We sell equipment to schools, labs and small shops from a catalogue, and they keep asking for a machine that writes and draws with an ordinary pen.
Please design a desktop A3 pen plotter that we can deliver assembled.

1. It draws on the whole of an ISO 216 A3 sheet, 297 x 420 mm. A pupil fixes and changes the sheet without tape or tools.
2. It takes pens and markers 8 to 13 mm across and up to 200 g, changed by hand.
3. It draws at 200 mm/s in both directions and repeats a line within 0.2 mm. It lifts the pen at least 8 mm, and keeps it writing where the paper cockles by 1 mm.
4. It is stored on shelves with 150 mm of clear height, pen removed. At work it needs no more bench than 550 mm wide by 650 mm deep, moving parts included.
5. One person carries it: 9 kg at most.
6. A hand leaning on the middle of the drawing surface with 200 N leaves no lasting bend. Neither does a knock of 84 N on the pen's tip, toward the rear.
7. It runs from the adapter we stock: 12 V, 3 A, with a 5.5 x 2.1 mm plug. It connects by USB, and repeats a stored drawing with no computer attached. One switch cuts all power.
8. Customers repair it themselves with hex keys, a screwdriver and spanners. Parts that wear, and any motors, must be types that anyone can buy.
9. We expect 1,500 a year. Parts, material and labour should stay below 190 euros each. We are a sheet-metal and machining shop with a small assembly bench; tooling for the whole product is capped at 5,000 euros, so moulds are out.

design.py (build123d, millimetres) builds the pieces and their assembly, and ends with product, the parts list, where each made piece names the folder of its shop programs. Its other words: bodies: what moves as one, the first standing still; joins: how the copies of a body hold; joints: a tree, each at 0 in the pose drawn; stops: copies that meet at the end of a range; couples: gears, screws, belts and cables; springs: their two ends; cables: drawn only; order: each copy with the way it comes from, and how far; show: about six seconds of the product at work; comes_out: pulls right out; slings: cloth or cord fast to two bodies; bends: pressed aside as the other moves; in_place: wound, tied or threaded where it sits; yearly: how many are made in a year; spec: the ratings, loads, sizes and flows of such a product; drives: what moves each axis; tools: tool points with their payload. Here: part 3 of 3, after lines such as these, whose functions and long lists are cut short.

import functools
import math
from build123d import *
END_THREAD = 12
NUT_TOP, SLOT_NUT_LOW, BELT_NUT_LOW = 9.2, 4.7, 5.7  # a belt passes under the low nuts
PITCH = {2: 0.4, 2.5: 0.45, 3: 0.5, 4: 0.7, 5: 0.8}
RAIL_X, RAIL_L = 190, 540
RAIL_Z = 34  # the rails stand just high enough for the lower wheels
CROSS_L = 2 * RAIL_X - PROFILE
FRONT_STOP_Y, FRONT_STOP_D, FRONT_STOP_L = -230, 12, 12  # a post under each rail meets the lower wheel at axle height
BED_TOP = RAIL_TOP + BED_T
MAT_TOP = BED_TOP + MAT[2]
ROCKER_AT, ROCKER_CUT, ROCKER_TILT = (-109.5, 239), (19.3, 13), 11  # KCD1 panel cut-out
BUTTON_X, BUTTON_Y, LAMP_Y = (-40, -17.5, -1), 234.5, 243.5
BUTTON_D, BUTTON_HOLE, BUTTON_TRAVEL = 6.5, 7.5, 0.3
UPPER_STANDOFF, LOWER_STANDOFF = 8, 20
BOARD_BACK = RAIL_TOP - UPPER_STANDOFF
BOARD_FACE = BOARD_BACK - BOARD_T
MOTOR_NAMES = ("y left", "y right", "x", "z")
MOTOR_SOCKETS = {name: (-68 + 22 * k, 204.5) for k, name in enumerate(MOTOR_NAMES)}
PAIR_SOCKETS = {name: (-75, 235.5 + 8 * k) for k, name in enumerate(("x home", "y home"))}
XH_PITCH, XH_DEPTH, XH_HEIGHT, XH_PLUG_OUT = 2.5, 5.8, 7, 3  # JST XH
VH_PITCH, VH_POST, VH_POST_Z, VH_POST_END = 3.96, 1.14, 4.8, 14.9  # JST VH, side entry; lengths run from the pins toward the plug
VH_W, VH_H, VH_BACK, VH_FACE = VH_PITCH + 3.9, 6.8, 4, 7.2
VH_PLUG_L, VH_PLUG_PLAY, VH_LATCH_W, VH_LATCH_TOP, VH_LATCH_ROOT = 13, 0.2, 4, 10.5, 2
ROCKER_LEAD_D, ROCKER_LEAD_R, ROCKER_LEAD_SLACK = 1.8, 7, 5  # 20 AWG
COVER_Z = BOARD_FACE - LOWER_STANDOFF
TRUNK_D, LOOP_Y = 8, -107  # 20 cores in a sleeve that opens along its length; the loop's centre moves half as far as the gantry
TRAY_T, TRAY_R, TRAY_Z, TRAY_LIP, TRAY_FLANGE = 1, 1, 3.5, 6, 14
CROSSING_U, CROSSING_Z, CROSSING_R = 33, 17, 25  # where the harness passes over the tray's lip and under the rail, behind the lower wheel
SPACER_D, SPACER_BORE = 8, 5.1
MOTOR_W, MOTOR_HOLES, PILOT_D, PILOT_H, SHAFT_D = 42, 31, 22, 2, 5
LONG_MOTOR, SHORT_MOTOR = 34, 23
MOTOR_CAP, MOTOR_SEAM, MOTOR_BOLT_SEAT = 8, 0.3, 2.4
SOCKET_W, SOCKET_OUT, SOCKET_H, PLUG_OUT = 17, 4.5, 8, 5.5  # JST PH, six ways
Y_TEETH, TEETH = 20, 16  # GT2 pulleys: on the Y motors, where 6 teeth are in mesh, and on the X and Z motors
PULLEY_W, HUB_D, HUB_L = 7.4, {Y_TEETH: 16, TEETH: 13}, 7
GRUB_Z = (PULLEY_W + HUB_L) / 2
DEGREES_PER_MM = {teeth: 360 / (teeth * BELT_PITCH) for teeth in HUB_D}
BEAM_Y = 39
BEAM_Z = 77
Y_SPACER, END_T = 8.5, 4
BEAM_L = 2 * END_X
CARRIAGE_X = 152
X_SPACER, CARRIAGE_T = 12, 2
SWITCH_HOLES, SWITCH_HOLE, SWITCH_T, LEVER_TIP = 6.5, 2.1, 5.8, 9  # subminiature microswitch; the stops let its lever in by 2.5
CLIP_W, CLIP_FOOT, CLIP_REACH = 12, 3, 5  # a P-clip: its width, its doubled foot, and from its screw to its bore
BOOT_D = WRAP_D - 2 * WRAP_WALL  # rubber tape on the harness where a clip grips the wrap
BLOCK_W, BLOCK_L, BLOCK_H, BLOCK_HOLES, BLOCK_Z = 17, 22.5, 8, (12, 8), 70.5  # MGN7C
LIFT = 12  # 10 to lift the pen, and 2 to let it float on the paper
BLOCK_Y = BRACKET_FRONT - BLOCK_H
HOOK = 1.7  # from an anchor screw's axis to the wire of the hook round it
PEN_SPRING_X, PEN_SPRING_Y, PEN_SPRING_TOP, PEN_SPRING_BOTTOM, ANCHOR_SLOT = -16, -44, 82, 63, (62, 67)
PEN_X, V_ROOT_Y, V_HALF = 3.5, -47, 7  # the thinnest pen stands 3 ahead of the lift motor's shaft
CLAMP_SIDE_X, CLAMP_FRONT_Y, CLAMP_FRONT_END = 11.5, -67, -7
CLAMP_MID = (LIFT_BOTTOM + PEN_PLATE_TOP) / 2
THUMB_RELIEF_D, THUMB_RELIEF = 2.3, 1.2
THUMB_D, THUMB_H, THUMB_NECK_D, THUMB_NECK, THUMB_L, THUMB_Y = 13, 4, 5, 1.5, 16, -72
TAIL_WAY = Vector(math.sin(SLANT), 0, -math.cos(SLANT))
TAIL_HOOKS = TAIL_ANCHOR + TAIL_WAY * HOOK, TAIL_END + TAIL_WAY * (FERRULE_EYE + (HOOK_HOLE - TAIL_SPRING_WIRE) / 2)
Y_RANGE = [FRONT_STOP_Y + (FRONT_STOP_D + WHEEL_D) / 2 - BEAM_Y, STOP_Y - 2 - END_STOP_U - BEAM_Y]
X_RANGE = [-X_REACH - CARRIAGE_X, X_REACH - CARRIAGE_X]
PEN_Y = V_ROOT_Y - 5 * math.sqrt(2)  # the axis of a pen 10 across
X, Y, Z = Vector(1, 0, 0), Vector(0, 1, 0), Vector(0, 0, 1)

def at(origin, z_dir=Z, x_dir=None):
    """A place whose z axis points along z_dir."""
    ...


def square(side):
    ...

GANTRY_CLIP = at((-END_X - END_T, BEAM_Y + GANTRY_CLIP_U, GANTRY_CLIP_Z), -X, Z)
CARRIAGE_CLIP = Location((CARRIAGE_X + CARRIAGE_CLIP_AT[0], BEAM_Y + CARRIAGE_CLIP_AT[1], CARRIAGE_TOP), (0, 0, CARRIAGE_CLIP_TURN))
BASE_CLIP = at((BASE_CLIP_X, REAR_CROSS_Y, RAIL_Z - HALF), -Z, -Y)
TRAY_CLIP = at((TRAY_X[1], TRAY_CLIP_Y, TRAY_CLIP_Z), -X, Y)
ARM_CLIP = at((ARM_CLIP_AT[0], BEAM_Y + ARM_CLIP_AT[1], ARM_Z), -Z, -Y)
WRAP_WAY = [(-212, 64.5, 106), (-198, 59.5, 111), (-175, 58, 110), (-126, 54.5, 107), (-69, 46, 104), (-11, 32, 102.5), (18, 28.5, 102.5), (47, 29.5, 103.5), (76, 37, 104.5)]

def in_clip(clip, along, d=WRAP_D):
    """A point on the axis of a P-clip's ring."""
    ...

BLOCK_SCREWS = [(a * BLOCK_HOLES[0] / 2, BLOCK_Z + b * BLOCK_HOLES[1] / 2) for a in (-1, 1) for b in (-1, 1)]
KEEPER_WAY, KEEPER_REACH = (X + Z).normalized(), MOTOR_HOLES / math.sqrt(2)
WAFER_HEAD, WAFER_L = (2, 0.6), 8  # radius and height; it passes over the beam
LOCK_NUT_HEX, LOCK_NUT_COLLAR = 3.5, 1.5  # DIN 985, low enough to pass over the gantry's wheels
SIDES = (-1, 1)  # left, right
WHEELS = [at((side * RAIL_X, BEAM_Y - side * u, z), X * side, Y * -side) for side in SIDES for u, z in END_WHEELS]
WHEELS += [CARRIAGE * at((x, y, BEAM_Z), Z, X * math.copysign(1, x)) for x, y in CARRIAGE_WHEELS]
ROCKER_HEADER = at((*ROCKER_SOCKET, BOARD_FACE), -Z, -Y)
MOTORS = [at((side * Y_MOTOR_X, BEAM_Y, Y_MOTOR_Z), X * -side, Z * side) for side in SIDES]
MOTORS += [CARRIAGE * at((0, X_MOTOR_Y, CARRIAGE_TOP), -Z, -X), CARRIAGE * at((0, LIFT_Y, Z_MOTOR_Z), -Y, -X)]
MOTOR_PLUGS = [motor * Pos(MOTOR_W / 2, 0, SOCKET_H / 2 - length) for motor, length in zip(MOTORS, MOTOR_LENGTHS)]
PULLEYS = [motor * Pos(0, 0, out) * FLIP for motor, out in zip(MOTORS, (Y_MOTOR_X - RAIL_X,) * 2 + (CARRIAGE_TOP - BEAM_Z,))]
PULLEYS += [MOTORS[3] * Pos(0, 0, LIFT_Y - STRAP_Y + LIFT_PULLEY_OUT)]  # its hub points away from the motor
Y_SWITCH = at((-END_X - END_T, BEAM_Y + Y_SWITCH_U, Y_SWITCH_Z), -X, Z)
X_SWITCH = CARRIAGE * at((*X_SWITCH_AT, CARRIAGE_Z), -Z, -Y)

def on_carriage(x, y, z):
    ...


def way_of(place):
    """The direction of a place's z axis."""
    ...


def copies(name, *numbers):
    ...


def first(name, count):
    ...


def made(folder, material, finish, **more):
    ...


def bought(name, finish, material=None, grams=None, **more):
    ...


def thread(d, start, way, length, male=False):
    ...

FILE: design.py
def end_threads(length):
    return [thread(5, (end * length / 2, 0, 0), X * -end, END_THREAD) for end in (-1, 1)]


def motor_threads(length):
    return [thread(3, (x, y, 0), -Z, length - MOTOR_BOLT_SEAT) for x, y in square(MOTOR_HOLES)]


def slot_nut_entry(size, kind="with spring ball", low=SLOT_NUT_LOW, grams=3):
    return bought(f"T-slot nut M{size} {kind}, 20 series", "nickel", "mild steel S235", grams, threads=[thread(size, (0, 0, NUT_TOP), -Z, NUT_TOP - low)])


def pulley_entry(teeth, grams):
    hub = HUB_D[teeth] / 2
    return bought(f"GT2 timing pulley, {teeth} teeth, bore 5, for a 6 mm belt", "aluminium", "aluminium 6061-T6", grams,
                  threads=[thread(3, way * hub + Z * GRUB_Z, -way, hub - SHAFT_D / 2) for way in (X, Y)])


def put(names, way=None, travel=30):
    names = [names] if isinstance(names, str) else names
    return {"put": names} if way is None else {"put": names, "from": list(way), "travel": travel}


def group(name, *steps):
    return {"group": name, "steps": list(steps)}


def wheel_steps(n, spacer, way=None):
    """Bearings and shim go into wheel n; then spacer, bolt, wheel and lock nut go onto the plate.
    With a way, the wheel comes from there into the rail's slot, ahead of its bolt."""
    out = way_of(WHEELS[n - 1])
    rings = [[f"Inner ring-{k}", f"Outer ring-{k}"] for k in (2 * n - 1, 2 * n)]
    bolt, wheel = put(f"Wheel bolt-{n}", out, 35), put(f"@wheel {n}", way or -out, 25)
    return [group(f"wheel {n}", put(f"Wheel-{n}"), put(rings[0], out, 10), put(f"Shim-{n}", -out, 10), put(rings[1], -out, 10)),
            put(spacer, -out, 15), *((wheel, bolt) if way else (bolt, wheel)), put(f"Lock nut-{n}", -out, 12)]


def motor_steps(n):
    """Motor n gets its pulley on the bench, and a Y motor its plate; one set screw bears on the shaft's flat."""
    place, pulley, size, k = Plane(MOTORS[n - 1]), Plane(PULLEYS[n - 1]), "Long" if n < 3 else "Short", (n - 1) % 2 + 1
    steps = [put([f"{size} motor-{k}", f"{size} rotor-{k}"]), put(copies(f"{size} tie screw", *range(4 * k - 3, 4 * k + 1)), -place.z_dir)]
    if n < 3:
        steps += [put(f"Y motor plate-{n}", place.z_dir), put(copies("Y motor screw", *range(4 * n - 3, 4 * n + 1)), place.z_dir, 12)]
    steps.append(put(PULLEY_COPIES[n - 1], place.z_dir))
    steps += [put(f"Pulley screw-{2 * n - 1}", pulley.x_dir, 10), put(f"Pulley screw-{2 * n}", pulley.y_dir, 10)]
    return group(f"motor {n}", *steps)


def end_steps(n):
    """End plate n goes onto the beam, and takes its upper wheels and its motor."""
    out = X * SIDES[n - 1]
    return [group(f"end {n}", put(f"End plate-{n}"), put(f"Dowel-{n}", -out, 10)), put(f"@end {n}", out), put(f"Beam screw-{n}", out),
            *(step for k in (0, 1) for step in wheel_steps(3 * n - 2 + k, f"Gantry spacer-{2 * n - 1 + k}")),
            motor_steps(n), put(f"@motor {n}", out), put(copies("Motor plate screw", *range(3 * n - 2, 3 * n + 1)), out, 12)]


def axle(n):
    """What stands still on wheel n's bolt."""
    return copies("Inner ring", 2 * n - 1, 2 * n) + [f"Shim-{n}", f"Wheel bolt-{n}", f"Lock nut-{n}"]


def hinge(name, on, place, **more):
    return {"name": name, "type": "hinge", "on": on, "moves": name, "at": list(place.position), "axis": list(way_of(place)), **more}


def cable(d, colour, *through):
    return {"d": d, "finish": f"{colour} plastic", "through": [[body, list(point), list(Vector(way).normalized())] for body, point, way in through]}


CORES = (("red", 4.5), ("blue", 1.5), ("green", -1.5), ("black", -4.5))  # a motor's four wires, and their places across its plug
TRUNK_START = in_clip(BASE_CLIP, -8, TRUNK_D)
WRAP_START, WRAP_END = in_clip(GANTRY_CLIP, -12), in_clip(CARRIAGE_CLIP, 10)
RISER = Vector(WRAP_START.X - 6, BEAM_Y + CROSSING_U, 45)
WRAP_HEADING = Plane(CARRIAGE_CLIP).x_dir
PLUG_Z = BOARD_FACE - XH_HEIGHT - XH_PLUG_OUT
SLOT_WIRE_Z = BEAM_Z + 7.3


def at_motor(n, across):
    """Where a wire enters motor n's plug."""
    return (MOTOR_PLUGS[n] * Pos(SOCKET_OUT + PLUG_OUT, across, 0)).position, -Plane(MOTOR_PLUGS[n]).x_dir

def at_switch(place, tag):
    return (place * Pos(tag, -4.5, SWITCH_T / 2)).position, Plane(place).y_dir


def board_leads():
    """From the plugs on the board into the harness, and to the rocker"""
    leads = []
    for k, (x, y) in enumerate(MOTOR_SOCKETS.values()):
        lane = (x - 9, y - 2.5 * (k // 2) - 1, COVER_Z + 1.5 + 2.5 * (k % 2))
        leads.append(cable(2.4, "black", ("frame", (x, y, PLUG_Z), -Z), ("frame", lane, -X), ("frame", (-100, *lane[1:]), -X), ("frame", TRUNK_START + Vector(2.4 * (k // 2), 0, 2.4 * (k % 2) - 1.2), -Y)))
    for k, name in enumerate(("x home", "y home")):
        x, y = PAIR_SOCKETS[name]
        leads.append(cable(2, "black", ("frame", (x, y, PLUG_Z), -Z), ("frame", (x - 9, y - 2, COVER_Z + 2), (-1, -0.5, 0)), ("frame", TRUNK_START + Vector(-2.5, 0, 2 * k - 1), -Y)))
    for side in SIDES:
        start = (ROCKER_HEADER * Pos(side * VH_PITCH / 2, VH_FACE + VH_PLUG_L, VH_POST_Z)).position
        tag = Vector(ROCKER_AT[0] + 3.5 * side, ROCKER_AT[1], BED_TOP - 17)
        down = Vector(tag.X + ROCKER_LEAD_SLACK, start.Y, start.Z - ROCKER_LEAD_R)
        up = Vector(tag.X, tag.Y, down.Z)
        leads.append(cable(ROCKER_LEAD_D, "red", ("frame", start, -X), ("frame", down + (X + Z) * ROCKER_LEAD_R, -X), ("frame", down, -Z),
                           ("frame", (down + up - Z * (up - down).length) / 2, up - down), ("frame", up, Z), ("frame", tag, Z)))
    return leads


def trunk():
    """From the rear cross member along the tray's wall, round the loop to the arm's clip, under the left rail and up into the wrap"""
    fixed, moving, floor = in_clip(TRAY_CLIP, 0, TRUNK_D), in_clip(ARM_CLIP, 0, TRUNK_D), TRAY_Z + TRUNK_D / 2
    radius, across, half = (fixed.X - moving.X) / 2, BEAM_Y + CROSSING_U, Y * CLIP_W / 2
    return cable(TRUNK_D, "black", ("frame", TRUNK_START, -Y), ("frame", in_clip(BASE_CLIP, CLIP_W / 2, TRUNK_D), -Y), ("frame", fixed + half, -Y), ("frame", fixed - half, -Y),
                 ("frame", (fixed.X, LOOP_Y, floor), -Y), ("frame", (fixed.X - radius, LOOP_Y - radius, floor), -X), ("frame", (moving.X, LOOP_Y, floor), Y),
                 ("gantry", moving - half, Y), ("gantry", moving + half, Y), ("gantry", (moving.X - CROSSING_R, across, CROSSING_Z), -X),
                 ("gantry", (RISER.X + CROSSING_R, across, CROSSING_Z), -X), ("gantry", (RISER.X, across, CROSSING_Z + CROSSING_R), Z), ("gantry", WRAP_START, Z))


def gantry_leads():
    """Out of the harness to the Y motors and the Y home switch. The right motor's wires lie in the beam's top slot."""
    leads = []
    for colour, across in CORES:
        end, into = at_motor(0, across)
        leads.append(cable(1.2, colour, ("gantry", RISER + Vector(-2, across / 3, 0), -Z), ("gantry", (-238, BEAM_Y + 22 + across / 3, 25), (-0.3, -1, -0.6)), ("gantry", end - into * 6 + Y * 6, -Y), ("gantry", end, into)))
        end, into = at_motor(1, across)
        y = BEAM_Y + across * 0.4
        leads.append(cable(1.2, colour, ("gantry", WRAP_START + Vector(across / 3, -2, -3), (0, -0.4, 1)), ("gantry", (-218 + across / 3, BEAM_Y + 18, SLOT_WIRE_Z - 1), -Y),
                           ("gantry", (-211, y, SLOT_WIRE_Z), X), ("gantry", (0, y, SLOT_WIRE_Z), X), ("gantry", (211, y, SLOT_WIRE_Z), X),
                           ("gantry", (end.X - 5, BEAM_Y + across * 0.6, end.Z + 5), X), ("gantry", end, into)))
    for tag in (-5, 5):
        end, into = at_switch(Y_SWITCH, tag)
        leads.append(cable(1, "black", ("gantry", RISER + Vector(tag / 4, -3, -8), -Z), ("gantry", end + Vector(-8, 2, -2), -Y), ("gantry", end + Vector(-4, -4, -1), X), ("gantry", end, into)))
    return leads


def carriage_leads():
    """Out of the wrap to the X and Z motors and the X home switch."""
    leads = []
    for colour, across in CORES:
        end, into = at_motor(2, across)
        leads.append(cable(1.2, colour, ("carriage", WRAP_END + Vector(-1, 2, across / 3), WRAP_HEADING), ("carriage", on_carriage(-29, 25, 108 + across / 3), (-0.4, 1, 0.5)),
                           ("carriage", end + Vector(-5 - across / 6, -4.5, -1), Y), ("carriage", end, into)))
        end, into = at_motor(3, across)
        leads.append(cable(1.2, colour, ("carriage", WRAP_END + Vector(1, -2, across / 3), WRAP_HEADING), ("carriage", on_carriage(-25.5, 12, 111 + across / 3), (-0.3, -1, 0.2)),
                           ("carriage", end + Vector(-5 - across / 6, 5, 1), -Y), ("carriage", end, into)))
    for tag in (-5, 5):
        end, into = at_switch(X_SWITCH, tag)
        leads.append(cable(1, "black", ("carriage", WRAP_END + Vector(0, 0, tag / 5 - 2), WRAP_HEADING), ("carriage", on_carriage(-19 + tag / 5, 7, 97), -Z),
                           ("carriage", on_carriage(-27, 3 + tag / 5, 90), -X), ("carriage", on_carriage(-34.5, end.Y - BEAM_Y + 4, 90.5), -Y), ("carriage", end, into)))
    return leads


BLACK, BRIGHT, ANODISED, POWDER = "blackened steel", "zinc steel", "#1c1c20 anodised", "black paint"
LONG_STEPPER = "NEMA 17 stepper motor 42 x 34, 1.8 deg, 0.28 N m, 1.3 A"
SHORT_STEPPER = "NEMA 17 stepper motor 42 x 23, 1.8 deg, 0.16 N m, 1 A"
BELT = "GT2 open timing belt, 6 mm, glass cord"
HOME_SWITCH = "subminiature lever microswitch, ready wired with plug XHP-2, 30 V 1 A"
ROTORS = ("Long rotor-1", "Long rotor-2", "Short rotor-1", "Short rotor-2")
PULLEY_COPIES = ("Pulley-1", "Pulley-2", "Beam pulley-1", "Lift pulley-1")
SPACERS_ON_CARRIAGE = first("Carriage eccentric", 2) + first("Carriage spacer", 2)

product = {
    "name": "Pen plotter",
    "yearly": 1500,
    "pieces": {
        "Side rail": made("side_rail", "aluminium 6063-T6", ANODISED, threads=end_threads(RAIL_L)),
        "Cross member": made("cross_member", "aluminium 6063-T6", ANODISED, threads=end_threads(CROSS_L)),
        "Beam": made("beam", "aluminium 6063-T6", ANODISED, threads=end_threads(BEAM_L)),
        "Slot cover": made("slot_cover", "PP", "#3a3c42 plastic"),
        "Front leg": made("front_leg", "steel DC01", POWDER),
        "Left rear leg": made("left_rear_leg", "steel DC01", POWDER),
        "Right rear leg": made("right_rear_leg", "steel DC01", POWDER),
        "Bed": made("bed", "steel DC01", "#38373f paint"),
        "Light pipe": made("light_pipe", "acrylic", "clear"),
        "Main board": made("main_board", "FR4", "green"),
        "Board cover": made("board_cover", "steel DC01", POWDER),
        "End plate": made("end_plate", "aluminium 5052-H32", ANODISED),
        "Y motor plate": made("y_motor_plate", "steel DC01", POWDER),
        "Harness arm": made("harness_arm", "steel DC01", POWDER),
        "Harness tray": made("harness_tray", "aluminium 5052-H32", POWDER),
        "Gantry eccentric": made("gantry_eccentric", "stainless steel 303", "stainless steel"),
        "Carriage eccentric": made("carriage_eccentric", "stainless steel 303", "stainless steel"),
        "Carriage plate": made("carriage_plate", "structural steel S355", POWDER),
        "Lift bracket": made("lift_bracket", "aluminium 6061-T6", ANODISED),
        "Pen plate": made("pen_plate", "aluminium 6061-T6", ANODISED),
        "Strap shoe": made("strap_shoe", "aluminium 6061-T6", ANODISED),
        "Strap keeper": made("strap_keeper", "aluminium 6061-T6", ANODISED),
        "Pen clamp": made("pen_clamp", "aluminium 6063-T6", "#c4c8ce anodised"),
        "Thumbscrew": made("thumbscrew", "steel C45", "nickel", threads=[thread(3, (0, 0, -THUMB_RELIEF), -Z, THUMB_L - THUMB_RELIEF, male=True)]),
        "Pen spring": made("pen_spring", "stainless steel 304", "stainless steel"),
        "Strap spring": made("strap_spring", "stainless steel 304", "stainless steel"),

        "Long motor": bought(LONG_STEPPER, "#2c2c2e paint", "electrical steel M400-50A", 175, threads=motor_threads(LONG_MOTOR)),
        "Long rotor": bought(LONG_STEPPER, "steel", "steel C45", 45),
        "Short motor": bought(SHORT_STEPPER, "#2c2c2e paint", "electrical steel M400-50A", 105, threads=motor_threads(SHORT_MOTOR)),
        "Short rotor": bought(SHORT_STEPPER, "steel", "steel C45", 27),
        # Each of the three long belts is one length, listed as its run and its travelling loop
        "Left belt": bought(f"{BELT}, 590 long", "black rubber", "rubber CR", 5),
        "Left belt loop": bought(f"{BELT}, 590 long", "black rubber", "rubber CR", 0.5),
        "Right belt": bought(f"{BELT}, 602 long", "black rubber", "rubber CR", 5),
        "Right belt loop": bought(f"{BELT}, 602 long", "black rubber", "rubber CR", 0.5),
        "Beam belt": bought(f"{BELT}, 463 long", "black rubber", "rubber CR", 3.5),
        "Beam belt loop": bought(f"{BELT}, 463 long", "black rubber", "rubber CR", 0.7),
        "Lift strap": bought(f"{BELT}, 54 long", "#3c3c3e rubber", "rubber CR", 0.5),
        "Strap ferrule": bought("crimp ferrule with eye, for a 6 mm belt", "nickel", "brass C260", 0.2),
        "Pulley": pulley_entry(Y_TEETH, 6),
        "Beam pulley": pulley_entry(TEETH, 3.5),
        "Lift pulley": pulley_entry(TEETH, 3.5),
        "Wheel": bought("V-slot wheel 24 x 10.2, for two 625 bearings", "black plastic", "acetal (POM)", 3.3),
        "Gantry spacer": bought(f"round spacer {SPACER_D} x {Y_SPACER}, for M5", "aluminium", "aluminium 6061-T6", 0.7),
        "Carriage spacer": bought(f"round spacer {SPACER_D} x {X_SPACER}, for M5", "aluminium", "aluminium 6061-T6", 1),
        "Front stop": bought(f"round spacer {FRONT_STOP_D} x {FRONT_STOP_L}, for M5", ANODISED, "aluminium 6061-T6", 3),
        "Lock nut": bought("low nylon-insert lock nut M5, DIN 985", BRIGHT, "cold-heading steel C10C", 1.2, threads=[thread(5, (0, 0, 0), Z, LOCK_NUT_HEX + LOCK_NUT_COLLAR)]),
        "X switch screw": bought(f"wafer-head screw M2 x {WAFER_L}", BLACK, "cold-heading steel C10C", 0.2, threads=[thread(2, (0, 0, 0), -Z, WAFER_L, male=True)]),
        "Inner ring": bought("BEARING 625", "steel"),
        "Outer ring": bought("BEARING 625", "steel"),
        "Shim": bought("shim ring 5 x 8 x 1", "steel", "stainless steel 304", 0.2),
        "Guide rail": bought("MGN7C miniature ball guide, rail 38 long", "steel", "stainless steel 420", 8),
        "Guide block": bought("MGN7C miniature ball guide, rail 38 long", "steel", "stainless steel 420", 10, threads=[thread(2, (x, BLOCK_H, z - BLOCK_Z), -Y, 2.8) for x, z in BLOCK_SCREWS]),
        "Mat": bought("low-tack craft cutter mat of PVC, cut to 297 x 420 x 1, on removable adhesive film", "#7d9aa0 plastic", "PVC", 175),
        "Rocker housing": bought("KCD1 rocker switch 21 x 15, 250 V 6 A", "black plastic", "PA6 V0", 3),
        "Rocker paddle": bought("KCD1 rocker switch 21 x 15, 250 V 6 A", "#d2202e plastic", "PC", 1),
        "Pause switch": bought("tactile switch 6 x 6 with red cap, 12 V 50 mA", "black plastic", "PA6", 0.3),
        "Red button": bought("tactile switch 6 x 6 with red cap, 12 V 50 mA", "#e23a2c plastic", "ABS", 0.3),
        "Job switch": bought("tactile switch 6 x 6 with white cap, 12 V 50 mA", "black plastic", "PA6", 0.3),
        "White button": bought("tactile switch 6 x 6 with white cap, 12 V 50 mA", "white plastic", "ABS", 0.3),
        "Home switch": bought(HOME_SWITCH, "black plastic", "PBT-GF30", 0.6),
        "Switch lever": bought(HOME_SWITCH, "steel", "stainless spring steel 301", 0.1, flexible=True),
        "Driver stick": bought("TMC2208 StepStick driver module, 36 V 1.4 A", "white plastic", "FR4", 2.5),
        "Heat sink": bought("finned heat sink 14 x 10 x 13 with thermal pad, 24 K/W", "#2a5db0 anodised", "aluminium 6063-T6", 2.2),
        "Four-way socket": bought("JST XH header B4B-XH-A, 3 A", "white plastic", "PA6 V0", 0.5),
        "Four-way plug": bought("JST XH plug XHP-4, 3 A", "white plastic", "PA6 V0", 0.4),
        "Two-way socket": bought("JST XH header B2B-XH-A, 3 A", "white plastic", "PA6 V0", 0.3),
        "Two-way plug": bought(HOME_SWITCH, "white plastic", "PA6 V0", 0.2),
        "Rocker socket": bought("JST VH side-entry header B2PS-VH, 10 A", "white plastic", "PA6 V0", 0.7),
        "Rocker plug": bought("JST VH plug VHR-2N, 10 A", "white plastic", "PA6 V0", 0.7),
        "Motor plug": bought("JST PH plug PHR-6, 2 A", "white plastic", "PA6 V0", 0.4),
        "Spiral wrap": bought("spiral cable wrap 12 mm", "black plastic", "LDPE", 11, flexible=True),
        "Cable clip": bought("nylon P-clip 12 mm", "black plastic", "PA6", 0.7),
        "Harness clip": bought("nylon P-clip 8 mm", "black plastic", "PA6", 0.5),
        "Foot": bought("screw-on rubber foot 14 x 6", "black rubber", "rubber NR", 1),
        "Upper standoff": bought("hexagon standoff M3 x 8, male-female", "brass", "brass C360", 1.5, threads=[thread(3, (0, 0, 0), -Z, 6), thread(3, (0, 0, -UPPER_STANDOFF), -Z, 6, male=True)]),
        "Lower standoff": bought("hexagon standoff M3 x 20, female", "brass", "brass C360", 3, threads=[thread(3, (0, 0, 0), -Z, 6), thread(3, (0, 0, -LOWER_STANDOFF), Z, 6)]),
        "Slot nut": slot_nut_entry(4),
        "Belt nut": slot_nut_entry(4, "low", BELT_NUT_LOW, 2),
        "Leg nut": slot_nut_entry(5),
        "Front stop nut": slot_nut_entry(5),
        "Harness nut": slot_nut_entry(3),
        **{name: bought(size, BLACK) for name, size in {
            "Cross screw": "ISO7380 M5x25", "Rail screw": "ISO7380 M5x12", "Leg screw": "ISO7380 M5x8", "Foot screw": "ISO7380 M3x6", "Bed screw": "ISO7380 M4x8",
            "Stop screw": "ISO7380 M4x16", "Cover screw": "ISO7380 M3x6", "Belt screw": "ISO4026 M4x4", "Beam screw": "ISO10642 M5x12", "Y motor screw": "ISO7380 M3x6",
            "Y switch screw": "ISO7045 M2x10", "Front stop screw": "ISO7380 M5x16", "Clip screw": "ISO7380 M3x8", "Wheel bolt": "ISO7380 M5x30", "Pulley screw": "ISO4026 M3x4",
            "X motor screw": "ISO7380 M3x6", "Ear screw": "ISO10642 M2.5x6", "Corner screw": "ISO7380 M4x8", "Motor plate screw": "ISO7380 M3x6", "Keeper screw": "ISO7380 M3x14",
            "Arm screw": "ISO7380 M3x6", "Arm clip screw": "ISO7380 M3x5", "Tray screw": "ISO7380 M3x6"}.items()},
        **{name: bought(size, BRIGHT) for name, size in {
            "Board screw": "ISO7045 M3x8", "Long tie screw": "ISO7045 M3x25", "Short tie screw": "ISO7045 M3x16", "Z motor screw": "ISO7380 M3x6",
            "Guide screw": "ISO4762 M2x5", "Block screw": "ISO4762 M2x5", "Lift stop": "ISO4762 M4x6", "Clamp screw": "ISO7380 M3x8", "Strap screw": "ISO7045 M2.5x10",
            "Strap anchor": "ISO7380 M3x12", "Upper anchor": "ISO7380 M3x12", "Lower anchor": "ISO7380 M3x30", "Anchor nut": "ISO4032 M3", "Dowel": "ISO2338 2x8",
            "Clinch nut": "CLINCH M3", "Clip nut": "ISO4032 M3", "Stop washer": "ISO7089 M4"}.items()},
    },
    # The strap's end is squeezed between shoe and pen plate. Wrap, strap, ferrule and springs flex or travel between two bodies; each is listed with one of them
    "bodies": {
        "frame": ["Bed-1"],
        "gantry": ["Beam-1", "Slot cover-1", "Beam belt-1", "Left belt loop-1", "Right belt loop-1", "Home switch-1", "Switch lever-1", "Cable clip-1", "Clip screw-1", "Spiral wrap-1",
                   *first("End plate", 2), *first("Dowel", 2), *first("Beam screw", 2), *first("Y motor screw", 8), *first("Y switch screw", 2), *copies("Belt nut", 5, 6), *copies("Belt screw", 5, 6),
                   *first("Y motor plate", 2), *first("Motor plate screw", 6), "Harness arm-1", *first("Arm screw", 2), "Harness clip-3", "Arm clip screw-1",
                   *first("Long motor", 2), *first("Long tie screw", 8), *first("Motor plug", 2), *first("Gantry spacer", 4), *first("Gantry eccentric", 2), *(c for n in range(1, 7) for c in axle(n))],
        "carriage": ["Carriage plate-1", "Beam belt loop-1", "Lift bracket-1", "Guide rail-1", "Lift stop-1", "Stop washer-1", "Home switch-2", "Switch lever-2", "Cable clip-2", "Clip screw-2", "Clip nut-1",
                     "Strap anchor-1", "Strap spring-1", "Strap ferrule-1", "Lower anchor-1", *copies("Anchor nut", 1, 2, 4), "Pen spring-1", *first("X motor screw", 4), *first("X switch screw", 2), *first("Ear screw", 4),
                     *first("Z motor screw", 2), *first("Guide screw", 2), *first("Short motor", 2), *first("Short tie screw", 8), *copies("Motor plug", 3, 4), *SPACERS_ON_CARRIAGE,
                     "Strap keeper-1", "Keeper screw-1", *(c for n in range(7, 11) for c in axle(n))],
        "pen": ["Pen plate-1", "Guide block-1", "Pen clamp-1", "Lift strap-1", "Strap shoe-1", "Strap screw-1", "Upper anchor-1", "Anchor nut-3", "Clinch nut-1", *first("Block screw", 4), *first("Clamp screw", 2)],
        "thumbscrew": ["Thumbscrew-1"],
        **{f"{name} rotor": [ROTORS[k], PULLEY_COPIES[k], *copies("Pulley screw", 2 * k + 1, 2 * k + 2)] for k, name in enumerate(MOTOR_NAMES)},
        **{f"wheel {n}": [f"Wheel-{n}", *copies("Outer ring", 2 * n - 1, 2 * n)] for n in range(1, 11)},
        "power": ["Rocker paddle-1"],
        "pause": ["Red button-1"],
        "record": ["White button-1"],
        "run": ["White button-2"],
    },
    # Screws on gantry, carriage and pen that have no lock nut or jam nut are set with medium threadlocker, which is not listed
    "joins": [
        *([f"Outer ring-{k}", f"Wheel-{(k + 1) // 2}", "press"] for k in range(1, 21)),
        *([f"Dowel-{n}", f"End plate-{n}", "press"] for n in (1, 2)),
        # The nut is clinched: the wall flows into the undercut of its shank, so the hole has the shank's size
        ["Clinch nut-1", "Pen clamp-1", "press"],
        ["Strap ferrule-1", "Lift strap-1", "crimp"],
        # Plugs are held by their contacts and locking ribs, and pull out by hand
        *([f"Motor plug-{k + 1}", rotor.replace("rotor", "motor"), "press"] for k, rotor in enumerate(ROTORS)),
        *([f"{size} plug-{n}", f"{size} socket-{n}", "press"] for size, count in (("Four-way", 4), ("Two-way", 2), ("Rocker", 1)) for n in range(1, count + 1)),
        *([name, "Main board-1", "solder"] for name in (*first("Four-way socket", 4), *first("Two-way socket", 2), "Rocker socket-1", *first("Driver stick", 4), "Pause switch-1", *first("Job switch", 2))),
        *([f"Heat sink-{n}", f"Driver stick-{n}", "glue"] for n in range(1, 5)),
        *([name, "Bed-1", "glue"] for name in (*first("Light pipe", 3), "Mat-1")),
        ["Rocker housing-1", "Bed-1", "snap"],
        ["Slot cover-1", "Beam-1", "snap"],
        *([name, "Spiral wrap-1", "clamp"] for name in first("Cable clip", 2)),
    ],
    "joints": [
        {"name": "y", "type": "slide", "on": "frame", "moves": "gantry", "at": [0, BEAM_Y, RAIL_Z], "axis": [0, 1, 0], "range": Y_RANGE},
        {"name": "x", "type": "slide", "on": "gantry", "moves": "carriage", "at": [CARRIAGE_X, BEAM_Y, BEAM_Z], "axis": [1, 0, 0], "range": X_RANGE},
        {"name": "z", "type": "slide", "on": "carriage", "moves": "pen", "at": list(on_carriage(0, BLOCK_Y + 4, BLOCK_Z)), "axis": [0, 0, 1], "range": [0, LIFT]},
        *(hinge(f"{name} rotor", "gantry" if k < 2 else "carriage", MOTORS[k]) for k, name in enumerate(MOTOR_NAMES)),
        *(hinge(f"wheel {k + 1}", "gantry" if k < 6 else "carriage", place) for k, place in enumerate(WHEELS)),
        # from shut on a pen of 7, past open for a pen of 15, until it leaves its nut
        {"name": "thumbscrew", "type": "screw", "on": "pen", "moves": "thumbscrew", "at": list(on_carriage(PEN_X, CLAMP_FRONT_Y, CLAMP_MID)), "axis": [0, 1, 0], "pitch": PITCH[3], "range": [-10080, 1440], "comes_out": True},
        hinge("power", "frame", at((*ROCKER_AT, BED_TOP), Y), range=[0, 2 * ROCKER_TILT], holds_by=["Rocker paddle-1", "Rocker housing-1"]),
        # Each button is stopped and returned by the dome in its switch, which is not drawn
        *({"name": name, "type": "slide", "on": "frame", "moves": name, "at": [x, BUTTON_Y, BOARD_BACK + 2], "axis": [0, 0, -1], "range": [0, BUTTON_TRAVEL]} for name, x in zip(("pause", "record", "run"), BUTTON_X)),
    ],
    "stops": [
        *({"joint": "y", "at": Y_RANGE[0], "between": [f"Wheel-{3 * n}", f"Front stop-{n}"]} for n in (1, 2)),
        {"joint": "y", "at": Y_RANGE[1], "between": ["End plate-1", "Stop screw-1"]},
        {"joint": "x", "at": X_RANGE[0], "between": ["Wheel-9", "End plate-1"]},
        {"joint": "x", "at": X_RANGE[1], "between": ["Wheel-10", "End plate-2"]},
        {"joint": "z", "at": 0, "between": ["Pen plate-1", "Lift stop-1"]},
        {"joint": "z", "at": LIFT, "between": ["Pen plate-1", "Lift stop-1"]},
    ],
    # All four belts are open, not closed round two wheels: three lie still, clamped at both ends, and the pulley walks along them;
    # the strap is clamped to the pen plate. The V-wheels drive nothing: the eccentrics press them on, and they only roll
    "couples": [
        {"follows": "y left rotor", "drive": "y", "ratio": DEGREES_PER_MM[Y_TEETH], "between": ["Pulley-1", "Left belt-1"], "belt": "Left belt loop-1"},
        {"follows": "y right rotor", "drive": "y", "ratio": -DEGREES_PER_MM[Y_TEETH], "between": ["Pulley-2", "Right belt-1"], "belt": "Right belt loop-1"},
        {"follows": "x rotor", "drive": "x", "ratio": -DEGREES_PER_MM[TEETH], "between": ["Beam pulley-1", "Beam belt-1"], "belt": "Beam belt loop-1"},
        {"follows": "z rotor", "drive": "z", "ratio": -DEGREES_PER_MM[TEETH], "between": ["Lift pulley-1", "Pen plate-1"], "belt": "Lift strap-1"},
        *({"follows": f"wheel {n}", "drive": "y", "between": [f"Wheel-{n}", f"Side rail-{(n + 2) // 3}"], "friction": True} for n in range(1, 7)),
        *({"follows": f"wheel {n}", "drive": "x", "between": [f"Wheel-{n}", "Beam-1"], "friction": True} for n in range(7, 11)),
    ],
    # The strap's end on the carriage is held through its ferrule and spring
    "slings": [["Spiral wrap-1", "gantry", "carriage"], ["Lift strap-1", "pen", "carriage"]],
    "bends": [["Switch lever-1", "Stop screw-1"], ["Switch lever-2", "End plate-1"]],
    "springs": [
        {"copy": "Pen spring-1", "from": ["carriage", list(on_carriage(PEN_SPRING_X, PEN_SPRING_Y, PEN_SPRING_BOTTOM - HOOK))], "to": ["pen", list(on_carriage(PEN_SPRING_X, PEN_SPRING_Y, PEN_SPRING_TOP + HOOK))]},
        # Its upper hook rides on the strap's ferrule, so it shortens by as much as the pen rises
        {"copy": "Strap spring-1", "from": ["carriage", list(on_carriage(*TAIL_HOOKS[0]))], "to": ["carriage", list(on_carriage(*TAIL_HOOKS[1]))]},
    ],
    # Force at the belt is torque over the pulley's pitch radius, 6.37 for Y and 5.09 for X and Z. "peak" is what a motor holds at its driver's set current,
    # 1 A for Y and 0.7 A for X and Z; "rated" is what is left at full speed on 12 V.
    # Z takes its zero at the upper stop: the strap spring lifts the idle slide, and at power-up the motor presses it home.
    "drives": [
        {"joint": "y", "by": ["Long motor-1", "Long rotor-1"], "rated": 22, "peak": 34, "speed": 200},
        {"joint": "y", "by": ["Long motor-2", "Long rotor-2"], "rated": 22, "peak": 34, "speed": 200},
        {"joint": "x", "by": ["Short motor-1", "Short rotor-1"], "rated": 15, "peak": 22, "speed": 200},
        {"joint": "z", "by": ["Short motor-2", "Short rotor-2"], "rated": 15, "peak": 22, "speed": 100},
    ],
    "tools": [{"on": "Pen clamp-1", "at": list(on_carriage(PEN_X, PEN_Y, MAT_TOP)), "payload_kg": 0.2}],
    # Supply: 12 V 3 A from the adapter into jack J1, through fuse F1 (2.5 A), diode D1 against reversed poles, and the rocker (J2, the only VH plug; two red leads),
    # which cuts all drives and the logic.
    #   12 V rail: TMC2208 drivers A1 to A4 (on heat sinks; good for 2 A peak a winding; as set, about 1.8 A from the rail in all) and the laser socket J10,
    #   whose signal R12 holds low until the controller drives it.
    #   3.3 V rail: regulator U1, 60 mA, for controller U2, USB bridge U3, flash U4, the drivers' logic and three lamps.
    # USB: socket J3, past TVS array U5 on both data lines, to U3; the board takes no power from it.
    # Y left motor: A1, J4, harness, four leads under the motor. Y right motor: A2, J5, harness, four leads in the beam's slot.
    # X motor: A3, J6, harness and wrap. Z motor: A4, J7, harness and wrap. Leads are 24 AWG, for 1.3 A.
    # X home switch: J8, harness and wrap. Y home switch: J9, harness. Pause, record and run buttons: on the board, inputs of U2.
    "cables": [
        *board_leads(),
        trunk(),
        cable(BOOT_D, "black", ("gantry", WRAP_START, Z), ("gantry", in_clip(GANTRY_CLIP, 4), Z)),
        *gantry_leads(),
        # 10 cores inside the spiral wrap, and rubber tape on them that the carriage's clip grips
        cable(5.5, "black", ("gantry", in_clip(GANTRY_CLIP, 4), Z), ("gantry", WRAP_WAY[1], (1, -0.15, 0.12)), ("gantry", WRAP_WAY[3], (1, -0.1, -0.06)),
              ("carriage", WRAP_WAY[6], (1, -0.05, 0)), ("carriage", in_clip(CARRIAGE_CLIP, -4), WRAP_HEADING)),
        cable(BOOT_D, "black", ("carriage", in_clip(CARRIAGE_CLIP, -4), WRAP_HEADING), ("carriage", WRAP_END, WRAP_HEADING)),
        *carriage_leads(),
    ],
    # Motors come with their tie screws, and the guide block on its rail, where it is slid aside for each screw;
    # the ferrule is crimped to the strap on the bench
    "order": [
        group("carriage",
              put("Carriage plate-1"), put("Lift bracket-1", -Z), put(first("Ear screw", 4), Z, 10),
              put(["Home switch-2", "Switch lever-2"], -Z, 15), put(first("X switch screw", 2), -Z, 12),
              motor_steps(3), put("@motor 3", Z), put(first("X motor screw", 4), -Z, 10),
              motor_steps(4), put("@motor 4", Z), put(first("Z motor screw", 2), -Y, 10),
              put("Guide rail-1", -Y), put(first("Guide screw", 2), -Y, 10), put("Stop washer-1", -Y, 10), put("Lift stop-1", -Y, 10), put("Guide block-1", -Z),
              group("strap anchor", put("Strap anchor-1"), put("Strap spring-1", Y, 12), put("Anchor nut-4", Y, 12)), put("@strap anchor", -Y, 20),
              put("Pen plate-1", -Y), put(first("Block screw", 4), -Y, 10),
              group("pen clamp", put("Pen clamp-1"), {"put": ["Clinch nut-1"], "path": [[0, 4, 0], [-20, 0, 0]]}),
              put("@pen clamp", -Y), put(first("Clamp screw", 2), -Y, 35), put("Thumbscrew-1", -Y, 20),
              group("pen spring", put("Pen spring-1"), put(["Upper anchor-1", "Lower anchor-1"], -Y), put(copies("Anchor nut", 1, 3), Y)),
              put("@pen spring", -Y), put("Anchor nut-2", Y, 5),
              {"put": ["Lift strap-1"], "in_place": "threaded"}, put("Strap shoe-1", Z), put("Strap screw-1", Z), put("Strap ferrule-1", TAIL_WAY, 5),
              put("Strap keeper-1", KEEPER_WAY, 20), put("Keeper screw-1", -Y, 20),
              put("Cable clip-2", Z, 15), put("Clip screw-2", Z, 10), put("Clip nut-1", -Z, 10),
              *(step for k, name in enumerate(SPACERS_ON_CARRIAGE) for step in wheel_steps(7 + k, name))),
        group("gantry",
              put("Beam-1"), put("Slot cover-1", Z, 10), put("Belt nut-6", X, 15), *end_steps(2),
              put("@carriage", -X, BEAM_L + 20), put("Belt nut-5", -X, 20), {"put": ["Beam belt-1", "Beam belt loop-1"], "in_place": "threaded"},
              *end_steps(1), put("Belt screw-6", Y, 10), put("Belt screw-5", Y, 10),
              put(["Home switch-1", "Switch lever-1"], -X, 15), put(first("Y switch screw", 2), -X, 12),
              *(put(f"Motor plug-{k + 1}", Plane(place).x_dir, 8) for k, place in enumerate(MOTOR_PLUGS)),
              put("Cable clip-1", -X, 15), put("Clip screw-1", -X, 10), {"put": ["Spiral wrap-1"], "in_place": "wound"}),
        group("board",
              put("Main board-1"), put(first("Four-way socket", 4) + first("Two-way socket", 2) + ["Rocker socket-1"] + first("Driver stick", 4), -Z, 10), put(first("Heat sink", 4), -Z, 10),
              put(["Pause switch-1", "Red button-1"], Z, 10), put(["Job switch-1", "White button-1"], Z, 10), put(["Job switch-2", "White button-2"], Z, 10),
              put(first("Upper standoff", 4), Z, 10), put(first("Lower standoff", 4), -Z, 10)),
        group("bed",
              put("Bed-1"), put(["Rocker housing-1", "Rocker paddle-1"], Z), put(first("Light pipe", 3), -Z, 10), put("@board", -Z), put(first("Board screw", 4), Z, 12)),
        group("rear cross member", put("Cross member-2"), put(["Slot nut-3", "Harness nut-2"], -X, 150), put("Harness nut-1", -X, 100), put("Slot nut-4", X, 170)),
        group("front cross member", put("Cross member-1"), put("Harness nut-3", -X, 120), put(["Slot nut-1", "Leg nut-1"], -X, 20), put(["Slot nut-2", "Leg nut-2"], X, 20)),
        group("arm", put("Harness arm-1"), put("Harness clip-3", -Z, 15), put("Arm clip screw-1", -Z, 10)),
        group("tray", put("Harness tray-1"), put("Harness clip-2", -X, 15), put("Clip screw-4", -X, 10), put("Clip nut-2", X, 10)),
        put("@rear cross member"), put("Side rail-1", -X), put("Side rail-2", X), put("Cross screw-1", -X), put("Cross screw-2", X),
        put("Slot nut-5", Y), put(["Left rear leg-1", "Right rear leg-1"], Y), put(copies("Rail screw", 3, 4), Y, 15),
        put(first("Front stop nut", 2), -Y, 60), put("@front cross member", -Y), put(first("Front leg", 2), -Y), put(first("Rail screw", 2) + first("Leg screw", 2), -Y, 15),
        put(first("Foot", 4), -Z, 10), put(first("Foot screw", 4), -Z, 10),
        put("@bed", Z, 50), put(first("Bed screw", 4) + first("Corner screw", 2), Z, 12), put("Mat-1", Z),
        put("@gantry", Z, 60), *(step for n in (1, 2) for step in wheel_steps(3 * n, f"Gantry eccentric-{n}", -Z)),
        put(first("Front stop", 2), -Z, 20), put(first("Front stop screw", 2), -Z, 20), put("Stop screw-1", -X, 20),
        {"put": ["Left belt-1", "Left belt loop-1"], "in_place": "threaded"}, {"put": ["Right belt-1", "Right belt loop-1"], "in_place": "threaded"},
        put(copies("Belt nut", 1, 3), -Y, 50), put(copies("Belt nut", 2, 4), Y), put(first("Belt screw", 4), Z, 10),
        put(first("Four-way plug", 4) + first("Two-way plug", 2), -Z, 10), put("Rocker plug-1", -X, 10), put("Harness clip-1", -Z, 15), put("Clip screw-3", -Z, 10),
        put("@arm", -Z), put(first("Arm screw", 2), -X, 10), put("@tray", -Z), put(first("Tray screw", 2), -Z, 10),
        put("Board cover-1", -Z, 40), put(first("Cover screw", 4), -Z, 10),
    ],
    "show": [
        {"move": {"run": BUTTON_TRAVEL, "z": 10}, "seconds": 0.3},
        {"move": {"run": 0, "x": -35, "y": 60}, "seconds": 0.6},
        {"move": {"z": 0}, "seconds": 0.3},
        {"move": {"y": -170}, "seconds": 1.4},
        {"move": {"x": -160}, "seconds": 0.9},
        {"move": {"x": -35, "y": 60}, "seconds": 1.6},
        {"move": {"z": 10}, "seconds": 0.3},
        {"move": {"x": 0, "y": 0}, "seconds": 0.6},
        {"move": {"z": 0}, "seconds": 0.3},
    ],
    "spec": {"grams": 8000, "volts": 12, "watts": 36,
             "loads": [{"on": "Bed-1", "newtons": 200, "way": [0, 0, -1], "at": [0, -40, BED_TOP]},
                       {"on": "Pen clamp-1", "newtons": 84, "way": [0, 1, 0], "at": list(on_carriage(PEN_X, PEN_Y, MAT_TOP))}]},
}
